Hi Mara, the regional water utilities keep putting out tenders for a welding positioner on a lift cart for their pipe shops, and we have nothing to bid with. One welder should be able to wheel it to a bay, bring the work to a good height, set its angle and have it turn steadily under the torch. Plan on 300 a year.

With the table level it carries 199 kg (1,950 N), and upright 113 kg, with the work's centre of gravity up to 100 mm off the axis and 100 mm out from the table. It turns at 0 to 5.5 rpm both ways and tilts to any angle from level to upright. Neither may creep when the power goes. The level table's face has to come down to 650 mm and go up to 950 mm off the floor, and full load must rise from the bottom. It grips pipe of 10 to 90 mm outside diameter, takes fixtures on M12 bolts, and leaves a 25 mm way through the centre for a purge hose. It returns 150 A of weld current and runs from an ordinary 115 V, 15 A outlet. Setting height or angle mustn't take more than 100 N by hand or 450 N by foot. It gets pushed around loaded on level floors, among spatter and grinding dust. Keep it within 1,100 mm long, 600 mm wide and 130 kg empty.

The lowest compliant bid wins, so aim for a works cost of $2,800. The utilities keep these for twenty years, so bearings and seals must be standard sizes that any dealer stocks. We're set up like any machine builder our size: machining, grinding, gear cutting, sheet metal and welding in house, with outside firms for castings, forgings, mouldings, springs, rubber, plating, painting, hydraulics and electronics.

The designer's answer:

**What the load asks of each motion**

- Rotation: 113 kg × 9.81 × 0.1 m = 111 N m. I design for 112.
- Tilt: the tilt axis lies 80 mm under the table's face, so upright work pulls at 180 mm. That is 200 N m, and about 15 for the head itself makes 215 N m.
- Lift: 199 kg of work and about 56 kg of positioner, from the bottom.
- Height: the table stands 335 mm above the deck's mat, so the mat must reach 315 mm and 615 mm.

**1. A low deck with a long lift: scissors**

A single-stage column is simpler, but its closed length exceeds its 300 mm of travel. Under a 40 mm deck with its 3 mm mat at 315 mm there is only 272 mm. Two X frames fold flat instead. Arms of 668 mm between pins, swinging from 6 to 55 degrees, lift 477 mm and put the mat at 244 to 722 mm. The rails are 720 mm long, which leaves room for a pedal within the length limit.

**2. Raising full load without a power pack**

An electric pump adds cost and a second load on the outlet. A bought one-piece foot pump and ram does the work. At the bottom the deck rises 8.7 mm for each millimetre of ram. With the deck's own 13 kg that is 268 × 9.81 × 8.7 = 23 kN, or 26 kN with friction. On a 40 mm piston this is 207 bar, under a relief valve set at 230. The 15 mm plunger then needs 3,660 N. Through a 34 mm crank and a pedal about 360 mm long that is 345 N, say 370 N with spring and friction.

The ram pushes a cross bar between the inner arms. Each lug brings 13 kN at 75 mm from the arm, about 980 N m. A solid 38 mm bar sees 182 MPa in bending. A 38 × 3 tube would see 366 MPa, above the yield of S355.

The arms are 40 × 10 flat S355. At the bar each carries about 710 N m, which is 267 MPa in the bare arm. With the work 100 mm to one side, one inner arm takes about four fifths of the load, or 1,136 N m. A 6 mm doubler would leave it at some 310 MPa against a yield of 355, too little in hand for a lift. The inner arms therefore get 14 mm doublers: 1,136 N m / 4,960 mm³ = 229 MPa, for 0.8 kg more. Where they end, 235 mm from the pivot, the bare arm still carries about 660 N m, and 660 N m / 2,667 mm³ = 247 MPa is the most it sees.

Because the ram drives only the inner arms, the outer arms' lower rollers push upward. They therefore run in channels with 30 mm inside for a 29 mm roller, not on open tracks.

**3. Any angle, set by hand power alone**

A second motor and its control would add cost, and an indexing pin gives only fixed angles. A handwheel drives a 19:49 spur pair, a single-start worm and a bronze sector cut as part of a 66-tooth wheel. The total is 170:1, or 43 turns for 90 degrees. At one third efficiency, 215 / (170 × 0.33) = 3.8 N m, or 83 N on the 46 mm crank.

The worm's lead angle is 4.3 degrees against about 6 degrees of friction at rest, so it locks. The tooth force is 215 / 0.0993 = 2,170 N. At module 3, one tooth bending over about 22.5 mm of root sees 82 MPa, or 93 at the part-way peak, against a yield of at least 130 for cast phosphor bronze. A fixed rib in a window of the sector's plate stops the head one degree past each end.

**4. Turning slowly and stopping dead, within 600 mm**

A planetary drive needs a separate brake to hold 112 N m. A 50:1 worm set holds by itself. A 190 W, 48 V motor with a 9:1 gearhead and a 24:36 belt gives 675:1, so 3,700 rpm becomes 5.5 rpm. Torque is 4 × 0.97 × 1.5 × 50 × 0.43 = 125 N m against 112.

In line with the worm, the 180 mm motor would reach 268 mm from the middle. With the tilt drive outside it, the machine would be about 660 mm wide. The motor therefore hangs across the machine under the gear case, and the belt brings the drive up to the worm.

**5. A hollow spindle that carries no weld current**

The spindle has a 28 mm bore and runs in taper roller bearings 32009 and 32008. Upright work loads the upper one with about 3.1 kN, against a dynamic rating of over 50 kN. A bought 160 mm three-jaw chuck grips 3 to 100 mm. The table's slots are 16 mm wide, recessed underneath for M12 heads.

A 16 × 50 mm copper-graphite brush presses on the table's underside at 19 A per cm². Its lead goes straight to the return terminal, so the current has a path that passes no bearing.

**6. Staying upright and light**

Upright work hangs 238 mm ahead of the cart's middle, and the fixed axle is at 319 mm.

Work 100 mm to one side shifts the whole weight 64 to 67 mm sideways, and a castor can swivel in to 124 mm. Further out, the castors' bolts would foul the arms and props, so the fixed wheels stand out instead, at 260 mm. With the castors turned in, the weight then stays about 130 mm inside the line over which the cart would tip. At full height that takes a side push of about 360 N at the table, or a slope of 7 degrees. Wheels under the rails, at 162 mm, would leave 78 mm and about 220 N. If one fixed wheel carries the whole front load of 2 kN, the axle plate sees about 150 MPa.

The deck is a 2.5 mm folded tray on box ribs, about 8 kg before ribs. A flat 6 mm plate would weigh 15 kg.

**Making it at 300 a year**

- Cart, deck and side plates: laser-cut and folded steel, sawn tube, welded and powder coated. This needs no dedicated tooling, which serves the price. The arms' pivot holes are reamed in line after welding.
- Gear case and cover: sand-cast iron with 6 mm case walls. A billet of the case's envelope weighs about 38 kg, most of it swarf. Castings need draft, machining stock and raised pads.
- Worm wheel: sand-cast phosphor bronze, then hobbed. The sector is cut from bronze tube.
- Worms, spindle, pins and caps: turned. Worm threads are hardened and polished.
- Bought: castors, wheels, hydraulic unit, chuck, gearmotor, belt, bearings, plain bushes, seals, power supply and switches.

**Cables**

The release cable runs from the handle through a guide tube over the pedal lever. The motor's lead lies in a loop under the head, which draws out about 320 mm of its 369 mm when the table goes upright.

**Assembly and service**

1. Weld and coat the frames. Bore the side plates in line.
2. Fit the outer arms with their rollers, then the inner arms, centre shaft, hydraulic unit and deck.
3. On the bench, bolt the chuck to the table and spindle, then build the head around them.
4. Hang the head on its trunnions. Fit the sector and worm, set the backlash, then drill and dowel the worm bracket.
5. Wire the control box and set the positioner on the deck's four studs.
6. For work underneath, two props swing down and hold the deck at about 590 mm.

**Check against the brief**

- 199 kg level, and raising it from the bottom: to be proof-loaded, also with the work 100 mm to one side, where one inner arm sees up to 247 MPa against a yield of 355. Fatigue at the welds where the doublers end has to be worked out for twenty years of lifts.
- Any angle from level to upright: met, with the stop a degree past each end.
- 113 kg upright: to be proof-loaded. Upright it asks 215 N m. Part-way, with the heavy side downhill, the moment peaks near 243 N m and the sector at 93 MPa, so the work should be turned heavy side up before cranking. The 100 mm counts from the table. Measured from the chuck's face, the load falls to about 82 kg.
- 5.5 rpm both ways: to be tested, with steadiness. The motor's rated speed gives 5.48 rpm, so there is no margin. If the loaded table runs slower, the belt's 1.5:1 must come down, at some cost in torque.
- No creep: to be tested. The rotation worm's 4.85 degrees locks at rest but is near the limit while running, so a relay also brakes the motor through a resistor.
- Table height 650 to 950 mm: met, 579 to 1,057 mm.
- Pipe, M12 bolts, purge way: met, 3 to 100 mm, 16 mm slots and a 28 mm bore. With the table level, the hose must bend within 128 mm above a frame tie.
- 150 A return: to be tested for heating.
- 115 V, 15 A outlet: met, with a 5 A fuse.
- Effort: 83 N by hand, 94 N at the part-way peak, and 370 N by foot by calculation, to be tested, as is the pull on the release lever. The tilt drive's efficiency is a guess; above 100 N the handwheel needs a longer crank.
- Spatter and dust: to be tested. The gear case has lip seals. The tilt guard is open in front, where the sector swings out, and needs a cover or wiper there to keep dust off the greased teeth. Grinding dust conducts, so the control box has no cooling slots, and sealant closes its corners and the panel's edge. The power supply cools through its base into the box's wall; whether a box this size stays cool enough has to be tested.
- Moved loaded: to be tested, with the deck down on its rests only. The castors' brakes hold the swivel as well as the wheel, and are set before the deck is raised.
- Length: met, 994 mm of 1,100 with the pedal down. Width: met, 581 mm of 600 over the fixed wheels' bolts, or about 593 mm with the cord.
- Mass: met on estimates of 99 to 113 kg against 130. To be weighed.
- Standard bearings and seals: met in the head and tilt drive. The scissors' pivots and rollers run steel on steel without bushes, so their wear has to be worked out, and the hydraulic unit's maker must give its seal sizes. Plain bushes of our own make would have to come from us for twenty years, so the trunnions run in stocked flanged bronze bushes, 28 × 36 × 22 mm, and the tilt worm in plain ones, 15 × 19 × 16 mm. The worm's two cheeks are recessed to centre its thrust bearings. The bronze gears remain our own spares.
- $2,800: not costed; parts and labour have to be priced before we bid. Hand tilt, foot lift, untooled sheet work and bought units serve it.
- Emergency stop: missed. Only the power switch or the direction switch stops the table; a foot switch can be plugged in but isn't supplied. A latching stop button must go within the welder's reach and cut the motor's supply with the brake on; releasing it must not restart the table. The direction switch stays where it was left, so the table would also restart when lost power returns. The board needs a relay that drops out with the button or the power and pulls in again only on a fresh start. That circuit has to be worked out, and so has the room for the button's contacts above the power supply.

**Open points**

The model doesn't have these yet, and they hold up its release:

- For safety: the stop button and its circuit.
- Against dust: a cover or wiper for the tilt guard's open front.

design.py (build123d, millimetres) builds the pieces and their assembly, and ends with product, the parts list, where each made piece names the folder of its shop programs. Its other words: bodies: what moves as one, the first standing still; joins: how the copies of a body hold; joints: a tree, each at 0 in the pose drawn; stops: copies that meet at the end of a range; loops: pins that close a linkage; couples: gears, screws, belts and cables; rolls: how it runs on the floor; springs: their two ends; cables: drawn only; order: each copy with the way it comes from, and how far; show: about six seconds of the product at work; along: threaded on before the wire is fixed; prop: only held or worked on; carries: the load of its use; yearly: how many are made in a year; spec: the ratings, loads, sizes and flows of such a product; drives: what moves each axis; tools: tool points with their payload; unit: two parts of one bought reducer or screw; tolerances: datums, sizes and fits that matter, by piece. Part 1 of 5:

FILE: design.py
"""Tilting welding positioner with a three-jaw chuck, on a foot-pumped scissor lift cart."""
import math

from build123d import *


X, Y, Z = Vector(1, 0, 0), Vector(0, 1, 0), Vector(0, 0, 1)
SIDES = (-1, 1)  # near, far
CUT = Mode.SUBTRACT


def polar(r, angle):
    return r * math.cos(math.radians(angle)), r * math.sin(math.radians(angle))


def along(x, z, slope, run, above=0):
    (c, s) = polar(1, slope)
    return x + run * c - above * s, z + run * s + above * c


def steps(z, *rows, edge=0.5, bore=False):
    """A lathe profile of (diameter, z) from z upward through rows (diameter, end). Its ends and proud shoulders are chamfered."""
    points, way = [], -1 if bore else 1
    for k, (d, end) in enumerate(rows):
        low, high = (not 0 <= j < len(rows) or way * (d - rows[j][0]) >= 4 * edge for j in (k - 1, k + 1))
        points += [(d - way * 2 * edge, z), (d, z + edge)] if low else [(d, z)]
        points += [(d, end - edge), (d - way * 2 * edge, end)] if high else [(d, end)]
        z = end
    return points


# ---------------------------------------------------------------- cart base
PLATE_T, PLATE_BEND = 4, 4
EDGE_BREAK, MOUTH_BREAK = 0.3, 0.2  # brushed onto the cut edges of pieces that are too long for the tumbler
CASTOR_H, WHEEL_D, WHEEL_W, WHEEL_HUB = 130, 100, 32, 39
RAIL_L, RAIL_Y, RAIL_Z = 720, 186, CASTOR_H + PLATE_T
CHANNEL_H, CHANNEL_W, CHANNEL_T, CHANNEL_BEND = 36, 25, 3, 3
BASE_END = RAIL_L / 2 + PLATE_T
SQUARE_TUBE = (25, 25, 2, 4)  # width, height, wall, corner
STIFFENER_TUBE, BEAM_TUBE = (25, 25, 3, 4), (40, 25, 4, 6)
CASTOR_X, CASTOR_Y, CASTOR_TRAIL = -301, 157.5, 34
CASTOR_HOLES = [(x, y) for x in (-31, 31) for y in (-42.5, 42.5)]
EAR_X, EAR_Y, CASTOR_PLATE_X = -237, 218, -196
BEAM_GUSSET_T, BEAM_GUSSET_END, BEAM_GUSSET_DROP = 6, -130, 8
BEAM_X, BEAM_L = CASTOR_PLATE_X - BEAM_TUBE[0] / 2, 2 * (RAIL_Y - STIFFENER_TUBE[0] - BEAM_GUSSET_T)
AXLE_PLATE_X, AXLE_PLATE_T, AXLE_PLATE_BEND, AXLE_LIP = 286, 5, 7.5, 30
STIFFENER_L = AXLE_PLATE_X - EAR_X
AXLE_X, FORK_GAP = 319, 40
WHEEL_Y = 260  # the fixed wheels stand out past the rails, against tipping
AXLE_PLATE_Y = WHEEL_Y + FORK_GAP / 2 + PLATE_T
END_EAR = 44
BRACKET_W, BRACKET_H, BRACKET_BACK, BRACKET_FRONT = 32, 44, 21, 16
GUIDE_D, GUIDE_WALL, GUIDE_L, GUIDE_X, GUIDE_TURN = 12, 2, 50, -315, 55  # it leads the release cable over the pedal lever

# ---------------------------------------------------------------- handle
HANDLE_X, HANDLE_Y, HANDLE_TOP = -397, 176, 915
HANDLE_D, HANDLE_WALL, HANDLE_BEND = 28, 1.5, 56
SOCKET_D, SOCKET_WALL, SOCKET_L = 38.1, 4.8, 65  # 1 1/2 x 3/16 inch tube
SOCKET_PIN_Z, SOCKET_PIN_D, SOCKET_BOLT_Z, GUSSET_GAP = 10, 6, 48, 8
HANDLE_HOLE, HANDLE_BOLT_L, HANDLE_BOLT_TIP = 10.5, 40, 11.7  # the bolt passes one wall and presses on the other
HANDLE_FOOT = CASTOR_H + SOCKET_PIN_Z + SOCKET_PIN_D / 2
HANDLE_HOLE_Z = CASTOR_H + SOCKET_BOLT_Z - HANDLE_FOOT
HANDLE_CORNERS = [(0, -HANDLE_Y, 0), (0, -HANDLE_Y, HANDLE_TOP - HANDLE_FOOT), (0, HANDLE_Y, HANDLE_TOP - HANDLE_FOOT), (0, HANDLE_Y, 0)]
LEVER_OFF, LEVER_Z, LEVER_SWING = 16, 828, 20  # the release lever's pivot, from the tube and from the floor
LEVER_Y = -HANDLE_Y + HANDLE_D / 2 + LEVER_OFF
LEVER_T, LEVER_BRACKET_T, LEVER_CABLE, LEVER_STOP_Z = 4, 2, 14, -46
ADJUSTER_L, ADJUSTER_OUT, ADJUSTER_OFF = 25, 12, 10  # its thread, how much of it stands below the tab, and its distance from the bracket

# ---------------------------------------------------------------- scissors
ARM_L, ARM_DEPTH, ARM_T, ARM_END, ARM_TAPER = 668, 40, 10, 14, 50
ARM_ANGLE, ARM_LOW, ARM_HIGH = 35, 6, 55
INNER_Y, OUTER_Y = 94, 132  # the arms' inner faces
PIN_D, SHAFT_D, LINK_PIN_D, PIN_PLAY, LINK_PIN_PLAY = 16, 20, 10, 0.2, 0.04
ARM_PIVOTS, ARM_CHAMFER = ((0, PIN_D), (ARM_L / 2, SHAFT_D), (ARM_L, PIN_D)), 0.5
ROLLER_D, ROLLER_W = 29, 16
PIVOT_X, PIVOT_Z = 331, RAIL_Z + CHANNEL_T + ROLLER_D / 2
SPAN, RISE = polar(ARM_L, ARM_ANGLE)
ROLLER_X, CENTRE_X, CENTRE_Z, TOP_Z = PIVOT_X - SPAN, PIVOT_X - SPAN / 2, PIVOT_Z + RISE / 2, PIVOT_Z + RISE
BRACE_AT, BRACE_TUBE = 76, (40, 25, 2, 4)
CROSS_TUBE_AT, CROSS_TUBE_D, CROSS_TUBE_WALL = 84, 38, 3  # the lower one, which the ram pushes, is solid
DOUBLER_FROM, DOUBLER_TO, DOUBLER_DEPTH, DOUBLER_T = 52, 235, 34, 14
RAM_EYE, RAM_LUG_T, RAM_LUG_GAP = (116, 35), 8, 29  # along and above the inner arm
PROP_AT, PROP_L, PROP_W, PROP_T, PROP_CORNER, PROP_DROOP = (42, 6), 200, 25, 5, 2, 5
PROP_SLEEVE_D, PROP_COLLAR, PROP_PLAY, PROP_WASHER = 14, 2, 0.3, (10.5, 20, 2)  # the bolt clamps the sleeve, and the prop turns freely on it
PROP_Y, PROP_GRIP = OUTER_Y + ARM_T + PROP_COLLAR, PROP_T + 2 * PROP_PLAY
ARM_PROPPED = 39.5  # from this angle up, a prop drops in behind the end plate
PROP_TIP = PROP_L - PROP_CORNER, PROP_W / 2 - PROP_CORNER
PROP_FALL = along(0, PIVOT_Z, ARM_PROPPED, *PROP_AT)[1] - RAIL_Z - PROP_CORNER
PROP_SWING = 180 - ARM_PROPPED + PROP_DROOP + math.degrees(math.asin(PROP_FALL / math.hypot(*PROP_TIP)) - math.atan2(PROP_TIP[1], PROP_TIP[0]))  # from its rest to the castor plate
PROP_REST_D, PROP_REST_RUN, PROP_REST_L = 6, 30, 16  # the pin that a stowed prop lies on
PROP_REST = along(*PROP_AT, -PROP_DROOP, PROP_REST_RUN, -(PROP_W + PROP_REST_D) / 2)
BOSS_L = OUTER_Y - INNER_Y - ARM_T - 0.5
TRACK_Y, TRACK_L, TRACK_X = OUTER_Y - 1.5, 335, -179.5
LOW_ROLLER_Y, TOP_ROLLER_Y = RAIL_Y - CHANNEL_W + 0.5, TRACK_Y - CHANNEL_W + 0.5
ROLLER_BOSS_D, ROLLER_BOSS_L = 22, LOW_ROLLER_Y - OUTER_Y - ARM_T - 0.5

# ---------------------------------------------------------------- deck
DECK_L, DECK_W, DECK_H, DECK_T, DECK_BEND, DECK_X = 712, 460, 40, 2.5, 3, 2
DECK_UNDER = TOP_Z + ROLLER_D / 2 + CHANNEL_T
RIB_L, RIB_Y = 696, 183
REST_X, REST_T, REST_FOOT = 336, 6, 10  # the lowered deck stands on the rails by four rests under its ribs
REST_H = polar(ARM_L, ARM_LOW)[1] + DECK_UNDER - RISE - SQUARE_TUBE[1] - RAIL_Z - CHANNEL_H
MAT_T, MAT_RIM = 3, 9
MAT_TOP = DECK_UNDER + DECK_T + MAT_T

# ---------------------------------------------------------------- hydraulic unit and pedal, measured from the pump pin along the unit
PUMP_X, PUMP_Z = -228, 68
STRAP_Y, STRAP_T, STRAP_W, PUMP_LUG_T = 30, 8, 32, 6
PUMP_LUG_Y = STRAP_Y + STRAP_T + 1
BLOCK_FROM, BLOCK_TO, BARREL_TO, GLAND_TO, BARREL_D = 210, 250, 385, 402, 65
RAM_DROP, RAM_ROD, RAM_BORE, RAM_FLOOR, PISTON_L = 30, 28, 40, 260, 20
RAM_SPARE, RAM_SEAM = 2, 36  # the piston stays off its floor when the deck is on its rests; the seam of the rod's eye
PLUNGER_DROP, PLUNGER_D, LINK_L, LINK_T, SPRING_SEAT = 34, 15, 92, 4, 111
VALVE_AT, VALVE_ARM, BLOCK_BOTTOM = (230, -52), 17, -74
SHEATH_STOP, SHEATH_SOCKET, SHEATH_BORES = (BLOCK_FROM - 14, STRAP_Y + 9, VALVE_AT[1] - VALVE_ARM), 10, (5.2, 2.5)  # the sheath butts on the step between the bores
PEDAL_T, PEDAL_HUB_D, PEDAL_SWING = 10, 26, 23
PEDAL_MOUTH, PEDAL_RISE = (-156, 53), 25  # root of the pedal from the pump pin, and its slope
PEDAL_SOCKET_D, PEDAL_SOCKET_BORE, PEDAL_SOCKET_L, PEDAL_SOCKET_FLOOR, PEDAL_BOLT_AT, PEDAL_HOLE = 25.4, 19.5, 40, 6, 14, 6.2
SADDLE_L, SADDLE_TIP, PEDAL_THROAT_R = 20, 4, 10  # the lever reaches under the socket and is welded along it
PEDAL_D, PEDAL_BEND, GRIP_L = 19, 40, 100  # solid bar
PEDAL_CORNERS = [(0, 0, 0), (0, 0, 62), (-27, -55, 212), (-27, 102, 212)]  # from the floor of the socket, which lies along Z


def ram_eye(angle):
    (along, above), (c, s) = RAM_EYE, polar(1, angle)
    return PIVOT_X - along * c + above * s, PIVOT_Z + along * s + above * c


def ram_length(angle):
    return math.sqrt(math.dist(ram_eye(angle), (PUMP_X, PUMP_Z)) ** 2 - RAM_DROP**2)


EYE_X, EYE_Z = ram_eye(ARM_ANGLE)
RAM_OUT = ram_length(ARM_ANGLE)
RAM_RANGE = [ram_length(ARM_LOW) - RAM_OUT, ram_length(ARM_HIGH) - RAM_OUT]
PUMP_SLOPE = math.degrees(math.atan2(EYE_Z - PUMP_Z, EYE_X - PUMP_X) + math.atan2(RAM_DROP, RAM_OUT))
PLUNGER_STROKE = PLUNGER_DROP * math.sin(math.radians(PEDAL_SWING))
CRANK = polar(PLUNGER_DROP, PUMP_SLOPE - 90)

# ---------------------------------------------------------------- positioner frame, measured from where the tilt and spindle axes cross
AXIS_X, AXIS_H, TABLE_FACE = 58, 255, 80
AXIS_Z = MAT_TOP + AXIS_H
SKID_L, SKID_TUBE, SKID_X, FOOT_W = 533, (50, 50, 3, 6), 17, 317
SKID_Y, ANCHOR_X, ANCHOR_D = (FOOT_W - SKID_TUBE[0]) / 2, SKID_L / 2 - 32, 11
ANCHORS, ANCHOR_STUD_L, ANCHOR_WASHER = [(SKID_X + x * ANCHOR_X, y * SKID_Y) for y in SIDES for x in SIDES], 20, (8.4, 24, 2)  # studs on the deck, in the skids' mouths
TIE_X, TIE_Z, TIE_L = (-188, 70), 27, FOOT_W - 2 * SKID_TUBE[0]
SIDE_Y, SIDE_T, SIDE_BEND, SIDE_FLANGE = 129, 6, 6, 30
SIDE_FOOT, SIDE_TOP, SIDE_HEEL, SIDE_FRONT, SIDE_SLOPE = SKID_TUBE[1] - AXIS_H, 49, -211, 44, 64
SIDE_BEVEL, FRONT_FLANGE_TOP = 21, 12  # both stop short of the work bolts under the tilted table
HUB_D, HUB_T, HUB_SCREWS = 68, 14, [polar(25.5, a) for a in (90, 210, 330)]
HUB_FACE = SIDE_Y + SIDE_T + HUB_T
TRUNNION_D, TRUNNION_FLOOR, TRUNNION_PIN_Y, TRUNNION_PIN_D, TRUNNION_TAP = 28, 87, 104, 10, 16
BUSH_D, BUSH_FLANGE, BUSH_L, END_PLAY, END_WASHER_T = 36, 4, 22, 0.15, 3
BUSH_SEAT, TRUNNION_SHIM = BUSH_D + 0.1, (TRUNNION_D, 40, 1)  # the seats are bored in line after welding, the shims chosen to suit the frame

# ---------------------------------------------------------------- worm gears
MODULE, PRESSURE, GEAR_FACE, BACKLASH = 3, 20, 26, 0.1  # normal module; the backlash comes off both worm and wheel
WORM_PITCH_D, WORM_L, WHEEL_TEETH = 35.5, 48, 50  # the rotation worm goes in through its bearing's seat
TILT_WORM_PITCH_D, TILT_WORM_L, SECTOR_TEETH = 40, 44, 66


def lead_angle(worm_d):
    return math.degrees(math.asin(MODULE / worm_d))


def worm_lead(worm_d):
    return math.pi * MODULE / math.cos(math.radians(lead_angle(worm_d)))


def groove_root(worm_d):
    return worm_lead(worm_d) / 2 + BACKLASH - 2.5 * MODULE * math.tan(math.radians(PRESSURE))


def throat_r(worm_d):
    return worm_d / 2 + 1.25 * MODULE


def throat(worm_d, z):
    """How far a worm wheel's teeth rise round the worm, z from the middle of their face."""
    return throat_r(worm_d) - math.sqrt(throat_r(worm_d) ** 2 - z**2)


LEAD = worm_lead(WORM_PITCH_D)
WHEEL_PITCH_D, SECTOR_PITCH_D = WHEEL_TEETH * LEAD / math.pi, SECTOR_TEETH * worm_lead(TILT_WORM_PITCH_D) / math.pi
SECTOR_THROAT_W = 20.5  # past the throat the sector's teeth run straight, which relieves their ends
WHEEL_D_OVER, SECTOR_D_OVER = WHEEL_PITCH_D + 4 * MODULE, SECTOR_PITCH_D + 2 * (MODULE + throat(TILT_WORM_PITCH_D, SECTOR_THROAT_W / 2))
WORM_X, WORM_Z = -(WHEEL_PITCH_D + WORM_PITCH_D) / 2, -8

# ---------------------------------------------------------------- tilt drive
TILT_Y, TILT_Z = SIDE_Y + 51, -(SECTOR_PITCH_D + TILT_WORM_PITCH_D) / 2
TILT_RANGE, TILT_OVER = 90, 1  # the stop lies a degree past level and upright
SECTOR_BACK, SECTOR_T, SECTOR_R, SECTOR_HUB_D, SECTOR_EYE_R, RIM_R = 23, 8, 92, 44, 28, 78
RIM_REBATE, RIM_PLAY, RIM_BACK, RIM_SCREW_L = 6, 0.5, 19, 30  # the plate lies in the rim's rebate; the rim ends in a tooth gap, short of the plate
SECTOR_Y = TILT_Y - GEAR_FACE / 2 + RIM_REBATE - SECTOR_T
RIM_SCREWS, RIM_DOWELS = [polar(85, a) for a in (4, -30, -60, -94)], [polar(85, a) for a in (-13, -77)]
STOP_R, STOP_T, STOP_W, STOP_FOOT, STOP_NOSE, WINDOW_R = 70, 8, 16, 44, 11, (64, 77)
SPUR_MODULE, SPUR_FACE, SPUR_BACKLASH, PINION_TEETH, GEAR_TEETH = 1.5, 12, 0.1, 19, 49
SPUR_X, SPUR_L, SPUR_HUB_D, SPUR_PIN = -116, 24, 24, 18
GEAR_HOLE_D, GEAR_HOLES = 14, [polar(22, a) for a in range(0, 360, 60)]  # they lighten the gear
CRANK_Z = TILT_Z + SPUR_MODULE * (PINION_TEETH + GEAR_TEETH) / 2
THRUST_BALL_BEARING_BORE = 15  # bore of the shaft washer
THRUST_BALL_BEARING_OD = 28  # outside diameter of the housing washer
THRUST_BALL_BEARING_H = 9  # height
THRUST_BALL_BEARING_HB = 16  # bore of the housing washer, clear of the shaft
THRUST_BALL_BEARING_R = 0.3  # smallest corner radius of the washers
THRUST_BALL_BEARING_BALL = 4.762  # ball diameter
THRUST_BALL_BEARING_N = 12  # balls
THRUST_BEARING, THRUST_SHIM = (THRUST_BALL_BEARING_BORE, THRUST_BALL_BEARING_OD, THRUST_BALL_BEARING_H), (15, 21, 1)  # 51102; the shim is chosen from 0.1 to 2 to leave no end play
WORM_SHAFT_D, WORM_BUSH_D, TILT_WORM_ENDS, TILT_WORM_HUB_D, TILT_WORM_PIN = THRUST_BEARING[0], 19, (-34, TILT_WORM_L / 2), 24, -28
CHEEK_T, CHEEK_W, WORM_BUSH_L, WORM_BUSH_BACK = 15, 32, 16, 0.5  # the bush stays back from the thrust bearing and stands out of the cheek's far side
SEAT_SINK, SEAT_PLAY = 2, 0.2  # a recess in each cheek, bored with the bush's seat after welding, carries and centres the thrust bearing
CHEEK_FACES = TILT_WORM_ENDS[0] - THRUST_SHIM[2] - THRUST_BEARING[2] + SEAT_SINK, TILT_WORM_ENDS[1] + THRUST_BEARING[2] - SEAT_SINK
CHEEK_X = [x + s * CHEEK_T / 2 for s, x in zip(SIDES, CHEEK_FACES)]
TILT_SHAFT_D, TILT_BUSH_D, TILT_BUSH_L, TILT_BUSH_FLANGE, CROSS_PIN_D = 16, 20, 20, 2, 5
HANDWHEEL_X, HANDWHEEL_PIN, HANDWHEEL_BORE = -178, 8, 14
HANDWHEEL_D, HANDWHEEL_HUB_L, CRANK_R, CRANK_ANGLE = 125, 26, 46, 191
CRANK_BOSS_D, CRANK_BOSS, CRANK_POST_T = 30, (HANDWHEEL_X + TILT_BUSH_FLANGE + 0.2, SPUR_X - TILT_BUSH_FLANGE - 0.2), 10
BRACKET_T, BRACKET_OUT, BRACKET_EDGES = 8, 41, (-133, SIDE_FRONT, -159, -54)  # the worm bracket's plate, and how far it reaches past the shafts
GEAR_NOTCH = -88, -103  # the corner of the plate's notch, which clears the tilt gear
BRACKET_Y = SIDE_Y + SIDE_T + BRACKET_T
BRACKET_SCREWS, BRACKET_HOLE, BRACKET_PINS = [(-72, -141), (-72, -64), (16, -149), (32, -64)], 8, [(-28, -150), (-45, -62)]  # set to the mesh, then drilled and pinned through both plates
TILT_GUARD, TILT_GUARD_T, TILT_GUARD_DEPTH, TILT_GUARD_MOUTH = (-136, 56, -162, 31), 1, 58, -92
TILT_GUARD_SCREWS = [*[(x, TILT_Z) for x in CHEEK_X], (CRANK_BOSS[1] - CRANK_POST_T / 2, CRANK_Z)]
KEY_8, KEY_12, KEY_4 = (8, 7, 40, 4), (12, 8, 32, 5), (4, 4, 20, 2.5)  # DIN 6885: width, height, length, depth in the shaft
SECTOR_KEY_Y, WHEEL_KEY_Z, PULLEY_KEY_Y = TILT_Y - 9, 0, 106

# ---------------------------------------------------------------- tilting head
CASE_BACK, CASE_FRONT, CASE_Y, CASE_BOTTOM, CASE_TOP = -151, 102, 87, -34, 21
CASE_WALL, CASE_CORNER, DRAFT, STOCK = 6, 10, 1.2, 2
WHEEL_ROOM_D, WHEEL_ROOM_TOP = 168, 9  # milled in the cored walls, round the worm wheel
CORED_THROAT, CORED_SEAT, BOSS_ROOF = 62, 70, 10  # the spindle's bore as it is cast, and the metal over the boss's hollow
CASE_BOSS_D, CASE_BOSS_TOP, CASE_PAD_Y, BRUSH_PAD_X = 124, 50, 88, -152
TRUNNION_BOSS_D, TRUNNION_BOSS_Y = 48, SIDE_Y - BUSH_FLANGE - END_PLAY - TRUNNION_SHIM[2]
COVER_T, COVER_BOSS_D, COVER_BOSS_END, COVER_LIP = 8, 90, -75, 1
GREASE_PLUG, VENT_SCREW, PLUG_SEAT_D, PLUG_SEAT = (-120, -31), (-110, -55), 20, CASE_TOP - 1.5
COVER_UNDER, COVER_PAD, COVER_PAD_D = CASE_BOTTOM - COVER_T, 1.5, 17
COVER_SCREWS = [(x, y) for x in (-139, 90) for y in (-75, 75)]
COVER_DOWELS, DOWEL_D, DOWEL_DEPTH, COVER_TAP = [(-139, -58), (90, 58)], 6, 12, 15
UPPER_BEARING, LOWER_BEARING, WORM_BEARING = (45, 75, 20, 15.5), (40, 68, 19, 14.5), (15, 42, 14.25, 11)  # 32009, 32008, 30302
WORM_SHIM = (30, WORM_BEARING[1], 0.5)  # chosen to leave the worm no end play
UPPER_SEAL, LOWER_SEAL, WORM_SEAL = (55, 80, 8), (35, 52, 7), (15, 26, 7)
UPPER_SEAT, UPPER_THROAT, LOWER_THROAT, WORM_SEAT = 21, 67, 60, 64.5
UPPER_CUP_SEAT, LOWER_CUP_SEAT = UPPER_BEARING[1] - 0.04, LOWER_BEARING[1] - 0.04  # the cups are pressed in
SPINDLE_BORE, SPINDLE_FLANGE_D, SPINDLE_FLANGE, SPINDLE_END, SPINDLE_NOSE = 28, 84, (53, 66), -87, 40
WHEEL_SEAT_D, WHEEL_HUB_END, LOCK_NUT_T = 44, -22, 12
WHEEL_HUB_D, WHEEL_COLLAR_D, WHEEL_COLLAR_L = 60, 50, 5  # the collar clears the upper bearing's cage
WEB_D, WEB_T, WEB_CORNER, WEB_HOLE_D, BRONZE_STOCK, BRONZE_DRAFT = 129, 7, 3, 26, 2.5, 2  # the worm wheel's casting
WEB_HOLES = [polar(48, a) for a in range(30, 360, 60)]
CAP_T, CAP_SCREWS = 10, [polar(39.5, a) for a in (0, 120, 240)]
WORM_CAP_D, WORM_CAP_T, WORM_CAP_SCREWS = 62, 4, [polar(25, a) for a in (0, 120, 240)]
BLIND_CAP_FLAT = 24.5  # from the axis to the flats between its screws
PULLEY_TEETH, WORM_PULLEY_TEETH, BELT_PITCH, BELT_TEETH, BELT_W, PULLEY_BORE, PULLEY_L, PULLEY_Y = 24, 36, 5, 66, 15, 12, 28, 92.5
BELT_RUNS, PULLEY_STEP = (BELT_TEETH - (PULLEY_TEETH + WORM_PULLEY_TEETH) / 2) * BELT_PITCH, (WORM_PULLEY_TEETH - PULLEY_TEETH) * BELT_PITCH / math.pi
MOTOR_Z = WORM_Z - (BELT_RUNS + math.sqrt(BELT_RUNS**2 - 2 * PULLEY_STEP**2)) / 4
MOTOR_D, MOTOR_Y, GEARHEAD_L, MOTOR_L = 80, CASE_PAD_Y - PLATE_T, 55, 180
MOTOR_HOLES = [polar(47, a) for a in (45, 135, 225, 315)]
MOTOR_FOOT_SCREWS = [(WORM_X + x, y) for x in (-24, 24) for y in (42, 56)]
MOTOR_PAD = (WORM_X - 32, WORM_X + 32, 34, 76)
SHEET_T, SHEET_BEND = 1.5, 1.5
GUARD_W, GUARD_TOP, GUARD_BOTTOM, GUARD_DEPTH, GUARD_SCREW = 84, 28, -139, 36, 51
TABLE_D, TABLE_T, TABLE_RINGS, RING_DEPTH = 349, 14, (150, 200, 250, 300), 0.6
TABLE_UNDER = TABLE_FACE - TABLE_T
SLOT_W, SLOT_FROM, SLOT_TO, SLOT_CORNER, SLOT_BREAK, SLOT_ANGLE = 16, 55, 152, 3, 0.5, -87
RECESS_W, RECESS_DEPTH, RECESS_FROM, RECESS_TO = 24, 7, 97, 138  # under each slot, for heads and nuts to M12 with their washers
THIRDS = (0, 120, 240)
TABLE_SCREWS = [polar(33, 30 + 60 * k) for k in range(6)]
CHUCK_D, CHUCK_H, CHUCK_BORE, CHUCK_BOLT_R, CHUCK_RECESS = 160, 68, 45, 71, 130  # K11-160 back: three M8 on 142
CHUCK_WASHER_T, REGISTER_T, REGISTER_SPIGOT = 4, 4.5, 6  # the register centres the chuck in the table's bore
OILER_R = 52
JAW_ANGLE, JAW_R, JAW_W, JAW_SUNK, JAW_STEP, PINION_Z, PINION_D = -110, 26, 20, 22, 24, 26, 25

# ---------------------------------------------------------------- weld return
HOLDER_T, HOLDER_W, HOLDER_BOTTOM, HOLDER_TOP = 28, 76, -44, 62
BRUSH_X, BRUSH_T, BRUSH_W, BRUSH_H, BRUSH_WEAR = -163.5, 16, 50, 25, 8  # 8 cm2, 19 A on each
BRUSH_SCREWS, BRUSH_INSERT = [(0, s * 16) for s in SIDES], 8
CARRIER_H, POCKET_W = 24, BRUSH_T + 0.4
CARRIER_Z = TABLE_UNDER - BRUSH_H - CARRIER_H
POCKET_FLOOR = CARRIER_Z - 2
HOLDER_SCREWS, HOLDER_SINK, HOLDER_SINK_D = [(y, -12) for y in (-16, 16)], 9, 13
BRUSH_STUD_Z, BRUSH_STUD_L, BRUSH_STUD_IN, RETURN_STUD, RETURN_TAP = CARRIER_Z + CARRIER_H / 2, 55, 14, (-168, -31), 18
STUD_SPACER_D, STUD_SPACER_L, STUD_SLOT_W = 12, 10, 13
BRUSH_SPRING_D, BRUSH_WIRE, BRUSH_SPRING_L, SPRING_BORE, SPRING_WASHER_T = 12, 1.4, 35, 12.5, 1
JACK_TIP, JACK_L = CARRIER_Z - BRUSH_SPRING_L - SPRING_WASHER_T, 50  # the screw under the holder sets the spring
SPRING_FLOOR = JACK_TIP - 3
HOLDER_THREADS = [[(BRUSH_X, 0, z) for z in (HOLDER_BOTTOM, SPRING_FLOOR)], [(RETURN_STUD[0], y - HOLDER_W / 2, RETURN_STUD[1]) for y in (0, RETURN_TAP)]]

# ---------------------------------------------------------------- control box, measured from the middle of its back
BOX_W, BOX_H, BOX_DEPTH, BOX_X, BOX_Z, BOX_STANDOFF = 160, 200, 82.5, -44, -102, 30
BOX_MOUNTS = [(x, y) for x in (-70, 70) for y in (-81, 48)]
POST_W, POST_L = 10, 16
PANEL_SCREWS = [(x * (BOX_W / 2 - SHEET_T - POST_W / 2), y * (BOX_H / 2 - SHEET_T - POST_W / 2)) for x in SIDES for y in SIDES]
LAMP_AT, DIAL_AT, FUSE_AT = [(x, 61) for x in (-50, 0, 50)]
TOGGLES = [(x, 12) for x in (-50, 0, 50)]
FOOT_SOCKET_AT, GLAND_AT, CONDUIT_AT, PANEL_EARTH_AT, PANEL_BORDER = (-40, -63), (40, -63), (-4, 42), (-12, -84), 3
EARTH_SCREWS, EARTH_TURN = [(x, -90) for x in (-36, -12, 12, 36)], 165  # one for each earth wire: motor, power supply, panel, cord
SOCKET_SCREWS = [(FOOT_SOCKET_AT[0] + x, FOOT_SOCKET_AT[1] + y) for x in (-11, 11) for y in (-11, 11)]
DIAL_R, DIAL_TICKS, DIAL_SWEEP = (20.5, 24, 27), 51, 300
BOARD_W, BOARD_EDGES, BOARD_T, BOARD_Y, BOARD_STANDOFF = 126, (-30, 48), 1.6, 46, 10
BOARD_SUPPLY, BOARD_MOTOR, BOARD_DIAL, BOARD_RUN, PLUG_PITCH = (45, -24), (7, 16), (-22, 24), (-43, 24), 5.08  # its plug headers
BOARD_HOLES = [(x * (BOARD_W / 2 - 5), edge - y * 5) for x in SIDES for y, edge in zip(SIDES, BOARD_EDGES)]
SUPPLY_L, SUPPLY_W, SUPPLY_H, SUPPLY_STEP, SUPPLY_Y = 130, 86, 43, 14, -33
SUPPLY_HOLES, SUPPLY_PITCH = [(x * 45, y * 30) for x in SIDES for y in SIDES], 9.5

# ---------------------------------------------------------------- standard sizes
COARSE = {3: 0.5, 4: 0.7, 5: 0.8, 6: 1, 8: 1.25, 10: 1.5}
CLEAR = {3: 3.4, 4: 4.5, 5: 5.5, 6: 6.6, 8: 9, 10: 11}
HEXAGON = {4: (7, 2.8, 3.2), 5: (8, 3.5, 4.7), 6: (10, 4, 5.2), 8: (13, 5.3, 6.8), 10: (16, 6.4, 8.4)}  # across flats, head, nut
CAP_HEAD = {4: (7, 3), 5: (8.5, 4), 6: (10, 5), 8: (13, 6), 10: (16, 8)}  # diameter, key
CIRCLIP = {10: (9.6, 1), 16: (15.2, 1), 20: (19, 1.2), 44: (41.5, 1.75)}  # DIN 471: groove, thickness
SUNK = 2.24  # ISO 10642 head over its thread


def pin_profile(d, grip, play=PIN_PLAY):
    """A headed pin for holes of d, with a circlip groove just past its grip."""
    groove, clip = CIRCLIP[d]
    return steps(-3, (d + 4, 0), (d - play, grip + 0.3), (groove, grip + 0.4 + clip), (d - play, grip + 2.6 + clip))


def roller_pin_profile(grip, seat):
    """A headed pin that is pressed in over its seat, with a circlip groove just past its grip."""
    groove, clip = CIRCLIP[PIN_D]
    points = steps(-3, (PIN_D + 6, 0), (PIN_D + 0.04, seat), (PIN_D - 0.1, grip + 0.1), (groove, grip + 0.2 + clip), (PIN_D - 0.1, grip + 1.8 + clip), edge=0.4)
    return [(d, z + 1) if (d, z) == (PIN_D - 0.1, seat) else (d, z) for d, z in points]  # a cone leads into the press seat


def sleeve_profile(d, bore, length, edge=0.5):
    return steps(0, (d, length), edge=edge), steps(0, (bore, length), edge=edge, bore=True)


# ---------------------------------------------------------------- lathe profiles: outside, inside
PIVOT_PIN = (pin_profile(PIN_D, BRACKET_W),)
PUMP_GRIP, RAM_GRIP, LINK_GRIP, CENTRE_GRIP = 2 * (PUMP_LUG_Y + PUMP_LUG_T), RAM_LUG_GAP + 2 * RAM_LUG_T, PEDAL_T + 2 * LINK_T + 0.6, 2 * (OUTER_Y + ARM_T)
PUMP_PIN = (pin_profile(PIN_D, PUMP_GRIP),)
RAM_PIN = (pin_profile(PIN_D, RAM_GRIP),)
LINK_PIN = (pin_profile(LINK_PIN_D, LINK_GRIP, LINK_PIN_PLAY),)
SHAFT_CLIP = CENTRE_GRIP / 2 + 0.3, CENTRE_GRIP / 2 + 0.4 + CIRCLIP[SHAFT_D][1]
CENTRE_SHAFT = (steps(-SHAFT_CLIP[1] - 2.4, (SHAFT_D - 0.1, -SHAFT_CLIP[1]), (CIRCLIP[SHAFT_D][0], -SHAFT_CLIP[0]), (SHAFT_D - 0.1, SHAFT_CLIP[0]), (CIRCLIP[SHAFT_D][0], SHAFT_CLIP[1]),
                      (SHAFT_D - 0.1, SHAFT_CLIP[1] + 2.4)),)
LOW_ROLLER_PIN = (roller_pin_profile(LOW_ROLLER_Y + ROLLER_W - OUTER_Y, ARM_T + ROLLER_BOSS_L - 1),)
TOP_ROLLER_PIN = (roller_pin_profile(TOP_ROLLER_Y + ROLLER_W - INNER_Y, ARM_T),)
ROLLER = sleeve_profile(ROLLER_D, PIN_D, ROLLER_W)
PROP_SLEEVE = steps(-PROP_COLLAR, (PROP_WASHER[1], 0), (PROP_SLEEVE_D, PROP_GRIP), edge=0.3), steps(-PROP_COLLAR, (10.2, PROP_GRIP), edge=0.3, bore=True)
CENTRE_BOSS = sleeve_profile(32, SHAFT_D + 0.2, BOSS_L)
PEDAL_HUB = sleeve_profile(PEDAL_HUB_D, PIN_D + 0.1, 2 * STRAP_Y - 1)
PEDAL_SOCKET = (steps(-PEDAL_SOCKET_FLOOR, (PEDAL_SOCKET_D, PEDAL_SOCKET_L)),)
TRUNNION_HUB = sleeve_profile(HUB_D, BUSH_D, HUB_T)
TRUNNION_BUSH = steps(-BUSH_FLANGE, (BUSH_D + 8, 0), (BUSH_D + 0.05, BUSH_L - BUSH_FLANGE)), steps(-BUSH_FLANGE, (TRUNNION_D + 0.02, BUSH_L - BUSH_FLANGE), bore=True)
NEAR_TRUNNION_END, FAR_TRUNNION_END = HUB_FACE + 1, TILT_Y + 14
NEAR_TRUNNION = (steps(TRUNNION_FLOOR + 1, (TRUNNION_D - 0.02, NEAR_TRUNNION_END), edge=1),)
FAR_TRUNNION = (steps(TRUNNION_FLOOR + 1, (TRUNNION_D - 0.02, FAR_TRUNNION_END), edge=1),)
END_WASHER = sleeve_profile(TRUNNION_D + 4, 10.5, END_WASHER_T)
SECTOR_HUB = sleeve_profile(SECTOR_HUB_D, TRUNNION_D, FAR_TRUNNION_END - HUB_FACE - END_PLAY)
SECTOR_RIM = (steps(-GEAR_FACE / 2, (SECTOR_D_OVER, GEAR_FACE / 2), edge=0.2),
              steps(-GEAR_FACE / 2, (2 * (SECTOR_R + RIM_PLAY), RIM_REBATE - GEAR_FACE / 2), (2 * RIM_R, GEAR_FACE / 2), bore=True))
TILT_WORM = (steps(TILT_WORM_ENDS[0], (TILT_WORM_HUB_D, -TILT_WORM_L / 2), (TILT_WORM_PITCH_D + 2 * MODULE, TILT_WORM_ENDS[1])),
             steps(TILT_WORM_ENDS[0], (WORM_SHAFT_D, TILT_WORM_ENDS[1]), bore=True))
WORM_BUSH = sleeve_profile(WORM_BUSH_D, WORM_SHAFT_D, WORM_BUSH_L, edge=0.3)
WORM_SHAFT = (steps(SPUR_X, (WORM_SHAFT_D - 0.04, CHEEK_X[1] + CHEEK_T / 2 + 4)),)
TILT_SHAFT = (steps(HANDWHEEL_X - HANDWHEEL_HUB_L, (HANDWHEEL_BORE - 0.03, HANDWHEEL_X), (TILT_SHAFT_D - 0.05, SPUR_X + SPUR_L)),)
TILT_PINION, TILT_GEAR = ((steps(0, (SPUR_MODULE * (teeth + 2), SPUR_FACE), (SPUR_HUB_D, SPUR_L), edge=0.3), steps(0, (bore, SPUR_L), bore=True))
                          for teeth, bore in ((PINION_TEETH, TILT_SHAFT_D), (GEAR_TEETH, WORM_SHAFT_D)))
WHEEL_HUB_TOP = UPPER_SEAT - 0.2
WHEEL_HUB_STEPS = [(WHEEL_HUB_D + 2 * BRONZE_STOCK, WHEEL_HUB_TOP - WHEEL_COLLAR_L - WORM_Z), (WHEEL_COLLAR_D, WHEEL_HUB_TOP - WORM_Z)]  # the hub's side stays as cast
WORM_WHEEL = (steps(WHEEL_HUB_END - WORM_Z, (WHEEL_HUB_STEPS[0][0], -GEAR_FACE / 2), (WHEEL_D_OVER, GEAR_FACE / 2), *WHEEL_HUB_STEPS, edge=0.3),
              steps(WHEEL_HUB_END - WORM_Z, (WHEEL_SEAT_D, WHEEL_HUB_TOP - WORM_Z), bore=True))
WORM_JOURNAL = WORM_BEARING[0] + 0.01
ROTATION_WORM = (steps(-WORM_SEAT - WORM_BEARING[2], (WORM_JOURNAL, -WORM_SEAT), (22, -WORM_L / 2), (WORM_PITCH_D + 2 * MODULE, WORM_L / 2), (22, WORM_SEAT),
                       (WORM_JOURNAL, PULLEY_Y), (PULLEY_BORE - 0.02, PULLEY_Y + PULLEY_L)),)
WORM_SPIGOT, WORM_SEAL_SUNK = CASE_PAD_Y - WORM_SEAT - WORM_BEARING[2] - WORM_SHIM[2], 2
WORM_CAP_OUTSIDE = steps(-WORM_SPIGOT, (WORM_BEARING[1] - 0.05, 0), (WORM_CAP_D, WORM_CAP_T))
SEAL_CAP = WORM_CAP_OUTSIDE, steps(-WORM_SPIGOT, (WORM_SEAL[1], WORM_SEAL[2] + WORM_SEAL_SUNK - WORM_SPIGOT), (17, WORM_CAP_T), bore=True)
BLIND_CAP, BLIND_CAP_RECESS = (WORM_CAP_OUTSIDE,), (WORM_SHIM[0], 3)
SPINDLE_TOP = TABLE_FACE - REGISTER_SPIGOT - 0.5
NUT_FACE = COVER_UNDER - LOWER_BEARING[2]
SPINDLE_THREAD = NUT_FACE - LOCK_NUT_T - 1.5, NUT_FACE + 2  # M40 x 1.5
SPINDLE = (steps(SPINDLE_END, (LOWER_SEAL[0], SPINDLE_THREAD[0]), (LOWER_BEARING[0], SPINDLE_THREAD[1]), (37.6, SPINDLE_THREAD[1] + 3), (LOWER_BEARING[0] + 0.01, CASE_BOTTOM),
                 (WHEEL_SEAT_D - 0.02, WHEEL_HUB_END - 1.85), (CIRCLIP[WHEEL_SEAT_D][0], WHEEL_HUB_END), (WHEEL_SEAT_D - 0.02, UPPER_SEAT),
                 (UPPER_BEARING[0] + 0.01, UPPER_SEAT + UPPER_BEARING[2]), (UPPER_SEAL[0], SPINDLE_FLANGE[0]), (SPINDLE_FLANGE_D, SPINDLE_FLANGE[1]),
                 (SPINDLE_NOSE - 0.03, SPINDLE_TOP), edge=0.8),
           steps(SPINDLE_END, (SPINDLE_BORE, SPINDLE_TOP), bore=True))
SPINDLE_CAP = steps(-4, (LOWER_CUP_SEAT - 0.06, 0), (COVER_BOSS_D, CAP_T)), steps(-4, (61, 1), (LOWER_SEAL[1], 1 + LOWER_SEAL[2]), (37, CAP_T), bore=True)
CHUCK_REGISTER = steps(-REGISTER_SPIGOT, (SPINDLE_NOSE - 0.03, 0), (CHUCK_RECESS - 0.04, REGISTER_T)), steps(-REGISTER_SPIGOT, (SPINDLE_BORE, REGISTER_T), bore=True)
STUD_SPACER = sleeve_profile(STUD_SPACER_D, 8.4, STUD_SPACER_L, edge=0.3)

# ================================================================ features that many pieces share
def at(point, way=Z, x=None):
    """A place whose z points along way."""
    return Plane(point, x_dir=x or (Z if abs(Vector(way).X) > 0.9 else X), z_dir=way).location


def block(x0, x1, y0, y1, z0, z1, mode=Mode.ADD):
    with Locations(((x0 + x1) / 2, (y0 + y1) / 2, (z0 + z1) / 2)):
        Box(abs(x1 - x0), abs(y1 - y0), abs(z1 - z0), mode=mode)


def rod(d, start, way, length, mode=Mode.ADD):
    with Locations(Plane(start, z_dir=way)):
        Cylinder(d / 2, length, align=(Align.CENTER, Align.CENTER, Align.MIN), mode=mode)


def cone(d0, d1, start, way, length, mode=Mode.ADD):
    with Locations(Plane(start, z_dir=way)):
        Cone(d0 / 2, d1 / 2, length, align=(Align.CENTER, Align.CENTER, Align.MIN), mode=mode)


def hole(d, start, way, depth):
    rod(d, start, way, depth, CUT)


def blind_hole(d, start, way, depth):
    """A drilled hole that ends in the point of a 140 degree drill."""
    hole(d, start, way, depth)
    cone(d, 0, Vector(start) + Vector(way) * depth, way, d / 2 * math.tan(math.radians(20)), CUT)


def tap_drill(m):
    return {8: 6.8}.get(m, m - COARSE[m])


def tapped_hole(m, start, way, depth):
    hole(m, start, way, depth)
    blind_hole(tap_drill(m), start, way, depth + 3 * COARSE[m])


def sunk_hole(m, start, way, depth):
    hole(CLEAR[m], start, way, depth)
    cone(SUNK * m, 0, start, way, SUNK * m / 2, CUT)


def hexagon(flats, z0, z1, mode=Mode.ADD):
    with BuildSketch(Plane.XY.offset(z0)) as section:
        RegularPolygon(flats / 2, 6, major_radius=False)
    extrude(section.sketch, amount=z1 - z0, dir=Z, mode=mode)


def outline(points, plane=Plane.XY):
    """A sketch through corners (x, y) or (x, y, radius)."""
    with BuildSketch(plane) as sketch:
        Polygon(*[p[:2] for p in points], align=None)
        for x, y, r in (p for p in points if len(p) == 3):
            fillet(sketch.vertices().sort_by_distance((x, y, 0))[0], r)
    return sketch.sketch


def wrapped(circles, plane=Plane.XY):
    """A sketch drawn anticlockwise round circles (x, y, radius); radius 0 is a corner, and a negative one a hollow."""
    runs = []
    for (x0, y0, r0), (x1, y1, r1) in zip(circles, circles[1:] + circles[:1]):
        out = math.atan2(y1 - y0, x1 - x0) - math.acos((r0 - r1) / math.hypot(x1 - x0, y1 - y0))
        n = Vector(math.cos(out), math.sin(out))
        runs.append((Vector(x0, y0) + n * r0, Vector(x1, y1) + n * r1))
    with BuildSketch(plane) as sketch:
        with BuildLine():
            for (a, b), (c, _) in zip(runs, runs[1:] + runs[:1]):
                Line(a, b)
                if (c - b).length > 1e-6:
                    TangentArc(b, c, tangent=b - a)
        make_face()
    return sketch.sketch


def rectangle(x0, x1, y0, y1, r, plane=Plane.XY):
    with BuildSketch(plane) as sketch:
        with Locations(((x0 + x1) / 2, (y0 + y1) / 2)):
            RectangleRounded(x1 - x0, y1 - y0, r)
    return sketch.sketch


def slot(length, width, plane):
    with BuildSketch(plane) as sketch:
        SlotOverall(length, width)
    return sketch.sketch


def turned(outside, inside=None):
    """Revolves a profile of (diameter, z) about Z."""
    inside = inside or [(0, outside[0][1]), (0, outside[-1][1])]
    revolve(outline([(d / 2, z) for d, z in [*outside, *inside[::-1]]], Plane.XZ), Axis.Z)


def lathe_piece(profile):
    with BuildPart() as piece:
        turned(*profile)
    return piece.part


def flange(start, end, out, up, t, r, high):
    """A square bend along start to end, which lie on the sheet's inner face; high is measured outside."""
    run = Vector(end) - Vector(start)
    with BuildSketch(Plane(start, x_dir=out, z_dir=Vector(out).cross(up))) as section:
        with BuildLine():
            Polyline((r + t, r), (r + t, high - t), (r, high - t), (r, r))
            RadiusArc((r, r), (0, 0), r)
            Line((0, 0), (0, -t))
            RadiusArc((0, -t), (r + t, r), -r - t)
        make_face()
    extrude(section.sketch, amount=run.length, dir=run.normalized())


def sheet_rim(piece):
    """The edges where a bent or flat sheet's two skins meet its cut outline."""
    skins, rim = piece.faces().sort_by(SortBy.AREA)[-2:], []
    for skin in skins:
        for edge in skin.outer_wire().edges():
            beside = next(face for face in piece.faces() if face != skin and edge in face.edges())
            if beside.normal_at(edge @ 0.5).dot(skin.normal_at(edge @ 0.5)) < 0.99:
                rim.append(edge)
            elif beside not in skins:
                skins.append(beside)
    return rim


def tray(length, width, high, t, r):
    """A floor on z = 0 with four walls folded up."""
    x, y = length / 2 - r - t, width / 2 - r - t
    block(-x, x, -y, y, 0, t)
    for s in SIDES:
        flange((-x + 0.5, s * y, t), (x - 0.5, s * y, t), Y * s, Z, t, r, high)
        flange((s * x, -y + 0.5, t), (s * x, y - 0.5, t), X * s, Z, t, r, high)
        block(-x - r - t, x + r + t, s * (y + r), s * (y + r + t), r + t + 1, high)  # the long walls lap the corners
        block(s * (x + r), s * (x + r + t), -y - r + 0.7, y + r - 0.7, r + t + 1, high)


def box_tube(section, length):
    """Rectangular tube along Z, about its middle."""
    w, h, wall, r = section
    with BuildPart() as tube:
        with BuildSketch():
            RectangleRounded(w, h, r)
            RectangleRounded(w - 2 * wall, h - 2 * wall, r - wall, mode=CUT)
        extrude(amount=length / 2, both=True)
    return tube.part


def channel(length, brushed):
    flat = CHANNEL_T + CHANNEL_BEND
    with BuildPart() as piece:
        block(-length / 2, length / 2, -CHANNEL_T, 0, flat, CHANNEL_H - flat)
        for z, out in ((flat, -Z), (CHANNEL_H - flat, Z)):
            flange((-length / 2, -CHANNEL_T, z), (length / 2, -CHANNEL_T, z), out, -Y, CHANNEL_T, CHANNEL_BEND, CHANNEL_W)
        if brushed:
            chamfer(piece.edges().filter_by(Axis.X).group_by(Axis.Y)[0], EDGE_BREAK)
    return piece.part


def keyseat(key, d, z):
    width, _, length, depth = key
    extrude(slot(length, width, Plane((d / 2 - depth, 0, z), x_dir=Z, z_dir=X)), amount=depth + 1, dir=X, mode=CUT)


def keyway_top(key, d):
    return d / 2 + key[1] - key[3] + 0.3


def keyway(key, d):
    block(0, keyway_top(key, d), -key[0] / 2, key[0] / 2, -50, 50, CUT)


def worm_thread(worm_d, length):
    """Cuts a single right-hand start; the groove crosses +X at z = 0."""
    lead, root, depth = worm_lead(worm_d), worm_d / 2 - 1.25 * MODULE, 2.25 * MODULE + 0.5
    low, high = groove_root(worm_d) / 2, groove_root(worm_d) / 2 + depth * math.tan(math.radians(PRESSURE))
    section = outline([(root, -low), (root + depth, -high), (root + depth, high), (root, low)], Plane.XZ).face()
    turn = Solid.sweep(section, Wire([Edge.make_helix(lead, lead, root)]), is_frenet=True)
    turns = math.ceil(length / 2 / lead + 0.5)
    for k in range(-turns, turns):
        add(turn.moved(Pos(0, 0, k * lead)), mode=CUT)


def gear_section(teeth, pitch, module, backlash, shift=0, turn=0, z=0):
    """Involute teeth round a pitch radius, shifted outward by shift; the first stands at the angle turn."""
    alpha = math.radians(PRESSURE)
    base, root, tip = pitch * math.cos(alpha), pitch - 1.25 * module + shift, pitch + module + shift
    foot, edges = max(base, root), []

    def flank(k, side, r):
        a = math.acos(min(base / r, 1))
        half = math.pi / teeth / 2 + (shift * math.tan(alpha) - backlash / 2) / pitch + math.tan(alpha) - alpha - math.tan(a) + a
        return Vector(*polar(r, turn + 360 * k / teeth + side * math.degrees(half)), z)

    for k in range(teeth):
        for side in SIDES:
            edges.append(Edge.make_three_point_arc(*[flank(k, side, r) for r in (foot, (foot + tip) / 2, tip)]))
            if foot > root:
                edges.append(Edge.make_line(flank(k, side, root), flank(k, side, foot)))
        edges += [Edge.make_line(flank(k, -1, tip), flank(k, 1, tip)), Edge.make_line(flank(k, 1, root), flank(k + 1, -1, root))]
    return Face(Wire(edges))


def wheel_teeth(worm_d, teeth, width=GEAR_FACE):
    """A throated, right-handed worm wheel, with a tooth on +X at z = 0."""
    pitch = teeth * worm_lead(worm_d) / math.tau
    twist = math.degrees(math.tan(math.radians(lead_angle(worm_d))) / pitch)
    runs = [[width * k / 4 for k in range(-2, 3)], *[[s * width / 2, s * GEAR_FACE / 2] for s in SIDES if width < GEAR_FACE]]
    for run in runs:
        loft([gear_section(teeth, pitch, MODULE, BACKLASH, throat(worm_d, min(abs(z), width / 2)), twist * z, z) for z in run], clean=False)


# ================================================================ cart base
def make_rail(brushed=True):
    return channel(RAIL_L, brushed)


def make_rail_stiffener():
    return box_tube(STIFFENER_TUBE, STIFFENER_L)


def make_pump_beam():
    return box_tube(BEAM_TUBE, BEAM_L)


def make_beam_gusset():
    """It closes the pump beam's end and spreads the ram's moment along the rail stiffener."""
    low = CASTOR_H - BEAM_TUBE[1] - BEAM_GUSSET_DROP
    with BuildPart() as gusset:
        extrude(outline([(EAR_X, low, 3), (CASTOR_PLATE_X + 12, low, 40), (BEAM_GUSSET_END, RAIL_Z - 19, 3), (BEAM_GUSSET_END, RAIL_Z, 3), (CASTOR_PLATE_X, RAIL_Z), (CASTOR_PLATE_X, CASTOR_H),
                         (EAR_X, CASTOR_H)]), amount=BEAM_GUSSET_T, dir=Z)
    return gusset.part


def make_castor_plate(brushed=True):
    y = RAIL_Y - STIFFENER_TUBE[0] - 0.5
    half = [(-BASE_END, EAR_Y, 6), (EAR_X, EAR_Y, 10), (EAR_X, y), (CASTOR_PLATE_X, y)]
    with BuildPart() as plate:
        extrude(outline(half + [(p[0], -p[1], *p[2:]) for p in half[::-1]]), amount=PLATE_T, dir=Z)
        if brushed:
            chamfer(sheet_rim(plate.part), EDGE_BREAK)
        with Locations(*[(CASTOR_X + x, s * CASTOR_Y + y) for s in SIDES for x, y in CASTOR_HOLES]):
            Hole(CLEAR[8] / 2)
    return plate.part


def make_cable_guide():
    return make_ring(GUIDE_D - 2 * GUIDE_WALL, GUIDE_D, GUIDE_L)


def make_axle_plate(brushed=True):
    x = AXLE_PLATE_X + AXLE_PLATE_T + AXLE_PLATE_BEND
    with BuildPart() as plate:
        block(x, BASE_END, -AXLE_PLATE_Y, AXLE_PLATE_Y, 0, AXLE_PLATE_T)
        flange((x, -AXLE_PLATE_Y, 0), (x, AXLE_PLATE_Y, 0), -X, -Z, AXLE_PLATE_T, AXLE_PLATE_BEND, AXLE_LIP)
        if brushed:
            chamfer(sheet_rim(plate.part), EDGE_BREAK)
    return plate.part


def make_end_plate(brushed=True):
    half = [(RAIL_Y, 0), (RAIL_Y, END_EAR, 2), (RAIL_Y - 10, END_EAR, 2), (RAIL_Y - CHANNEL_W, CHANNEL_H, 4)]
    with BuildPart() as plate:
        extrude(outline(half + [(-p[0], *p[1:]) for p in half[::-1]]), amount=PLATE_T, dir=Z)
        if brushed:
            chamfer(sheet_rim(plate.part), EDGE_BREAK)
    return plate.part


def make_pump_lug():
    top, front = CASTOR_H - PUMP_Z, CASTOR_PLATE_X - PUMP_X
    with BuildPart() as lug:
        extrude(wrapped([(0, 0, 20), (front, top - BEAM_TUBE[1] - 8, 0), (front, top, 0), (-36, top, 0), (-36, top - 20, 0)]), amount=PUMP_LUG_T, dir=Z)
        block(front - BEAM_TUBE[0], front, top - BEAM_TUBE[1], top, 0, PUMP_LUG_T, CUT)
        Hole(PIN_D / 2)
    return lug.part


def make_wheel_cheek():
    top = RAIL_Z - AXLE_PLATE_T - WHEEL_D / 2
    with BuildPart() as cheek:
        extrude(wrapped([(0, 0, 16), (43, 45, 0), (43, top, 0), (-20, top, 0)]), amount=PLATE_T, dir=Z)
        Hole(10.3 / 2)
    return cheek.part


def make_pivot_bracket():
    """The pin lies along Y through the origin."""
    low, inner, flat = RAIL_Z - PIVOT_Z, BRACKET_BACK - PLATE_T, BRACKET_W / 2 - PLATE_T - PLATE_BEND
    with BuildPart() as bracket:
        block(inner, BRACKET_BACK, -flat, flat, low, low + BRACKET_H)
        for s in SIDES:
            flange((inner, s * flat, low), (inner, s * flat, low + BRACKET_H), Y * s, -X, PLATE_T, PLATE_BEND, BRACKET_BACK + BRACKET_FRONT)
        hole(PIN_D, (0, -BRACKET_W, 0), Y, 2 * BRACKET_W)
    return bracket.part


def make_handle_socket():
    with BuildPart() as socket:
        rod(SOCKET_D, (0, 0, 0), Z, SOCKET_L)
        Hole(SOCKET_D / 2 - SOCKET_WALL)
        hole(SOCKET_PIN_D, (0, -SOCKET_D, SOCKET_PIN_Z), Y, 2 * SOCKET_D)
        hole(CLEAR[10], (0, 0, SOCKET_BOLT_Z), -X, SOCKET_D)
    return socket.part


def make_socket_gusset():
    reach = -BASE_END - HANDLE_X - math.sqrt(SOCKET_D**2 - GUSSET_GAP**2) / 2
    with BuildPart() as gusset:
        extrude(outline([(0, 0), (0, END_EAR - 8), (-reach, SOCKET_L - PLATE_T - 2), (-reach, 8)]), amount=PLATE_T, dir=Z)
    return gusset.part


def make_handle():
    with BuildPart() as handle:
        with BuildLine():
            FilletPolyline(*HANDLE_CORNERS, radius=HANDLE_BEND)
        with BuildSketch(Plane((0, -HANDLE_Y, 0))):
            Circle(HANDLE_D / 2)
            Circle(HANDLE_D / 2 - HANDLE_WALL, mode=CUT)
        sweep()
        for s in SIDES:
            hole(HANDLE_HOLE, (0, s * HANDLE_Y, HANDLE_HOLE_Z), -X, HANDLE_D)
    return handle.part


def make_lever_bracket():
    """About the lever's pivot; the tab below carries the cable's adjuster."""
    foot = LEVER_STOP_Z + LEVER_BRACKET_T + 2
    with BuildPart() as bracket:
        extrude(outline([(-LEVER_OFF, foot), (22, foot), (22, -14, 6), (-2, 30, 3), (-LEVER_OFF, 30)]), amount=LEVER_BRACKET_T, dir=Z)
        flange((6, foot, 0), (22, foot, 0), -Y, -Z, LEVER_BRACKET_T, 2, 20)
        Hole(5.2 / 2)
        hole(CLEAR[6], (LEVER_CABLE, foot, -ADJUSTER_OFF), -Y, 10)
    return bracket.part


def make_release_lever():
    with BuildPart() as lever:
        extrude(outline([(-LEVER_OFF, -10), (30, -12, 30), (92, -52, 3), (99, -43, 3), (36, 6, 40), (-11.5, 15)]), amount=LEVER_T, dir=Z)
        Hole(5.2 / 2)
        with Locations((LEVER_CABLE, -3)):
            Hole(4 / 2)
    return lever.part


# ================================================================ scissors, deck and pedal
def arm_bar(brushed):
    r, h = ARM_END, ARM_DEPTH / 2
    bar = extrude(wrapped([(0, 0, r), (ARM_TAPER, -h, 0), (ARM_L - ARM_TAPER, -h, 0), (ARM_L, 0, r), (ARM_L - ARM_TAPER, h, 0), (ARM_TAPER, h, 0)]), amount=ARM_T, dir=Z)
    if brushed:
        chamfer(sheet_rim(bar), EDGE_BREAK)
    for x, d in ARM_PIVOTS:
        hole(d, (x, 0, 0), Z, ARM_T)
        for z, way in ((0, Z), (ARM_T, -Z)):
            cone(d + 2 * ARM_CHAMFER, d, (x, 0, z), way, ARM_CHAMFER, CUT)


def make_inner_arm(brushed=True):
    with BuildPart() as arm:
        arm_bar(brushed)
    return arm.part


def make_outer_arm(brushed=True):
    with BuildPart() as arm:
        arm_bar(brushed)
        hole(10.3, (*PROP_AT, 0), Z, ARM_T)
        hole(PROP_REST_D, (*PROP_REST, 0), Z, ARM_T)
    return arm.part


def make_arm_doubler():
    with BuildPart() as doubler:
        extrude(rectangle(DOUBLER_FROM, DOUBLER_TO, -DOUBLER_DEPTH / 2, DOUBLER_DEPTH / 2, 2), amount=DOUBLER_T, dir=Z)
    return doubler.part


def make_arm_brace():
    return box_tube(BRACE_TUBE, 2 * OUTER_Y)


def make_cross_tube():
    with BuildPart() as tube:
        Cylinder(CROSS_TUBE_D / 2, 2 * INNER_Y)
        Hole(CROSS_TUBE_D / 2 - CROSS_TUBE_WALL)
    return tube.part


def make_lift_bar():
    with BuildPart() as bar:
        Cylinder(CROSS_TUBE_D / 2, 2 * INNER_Y)
    return bar.part
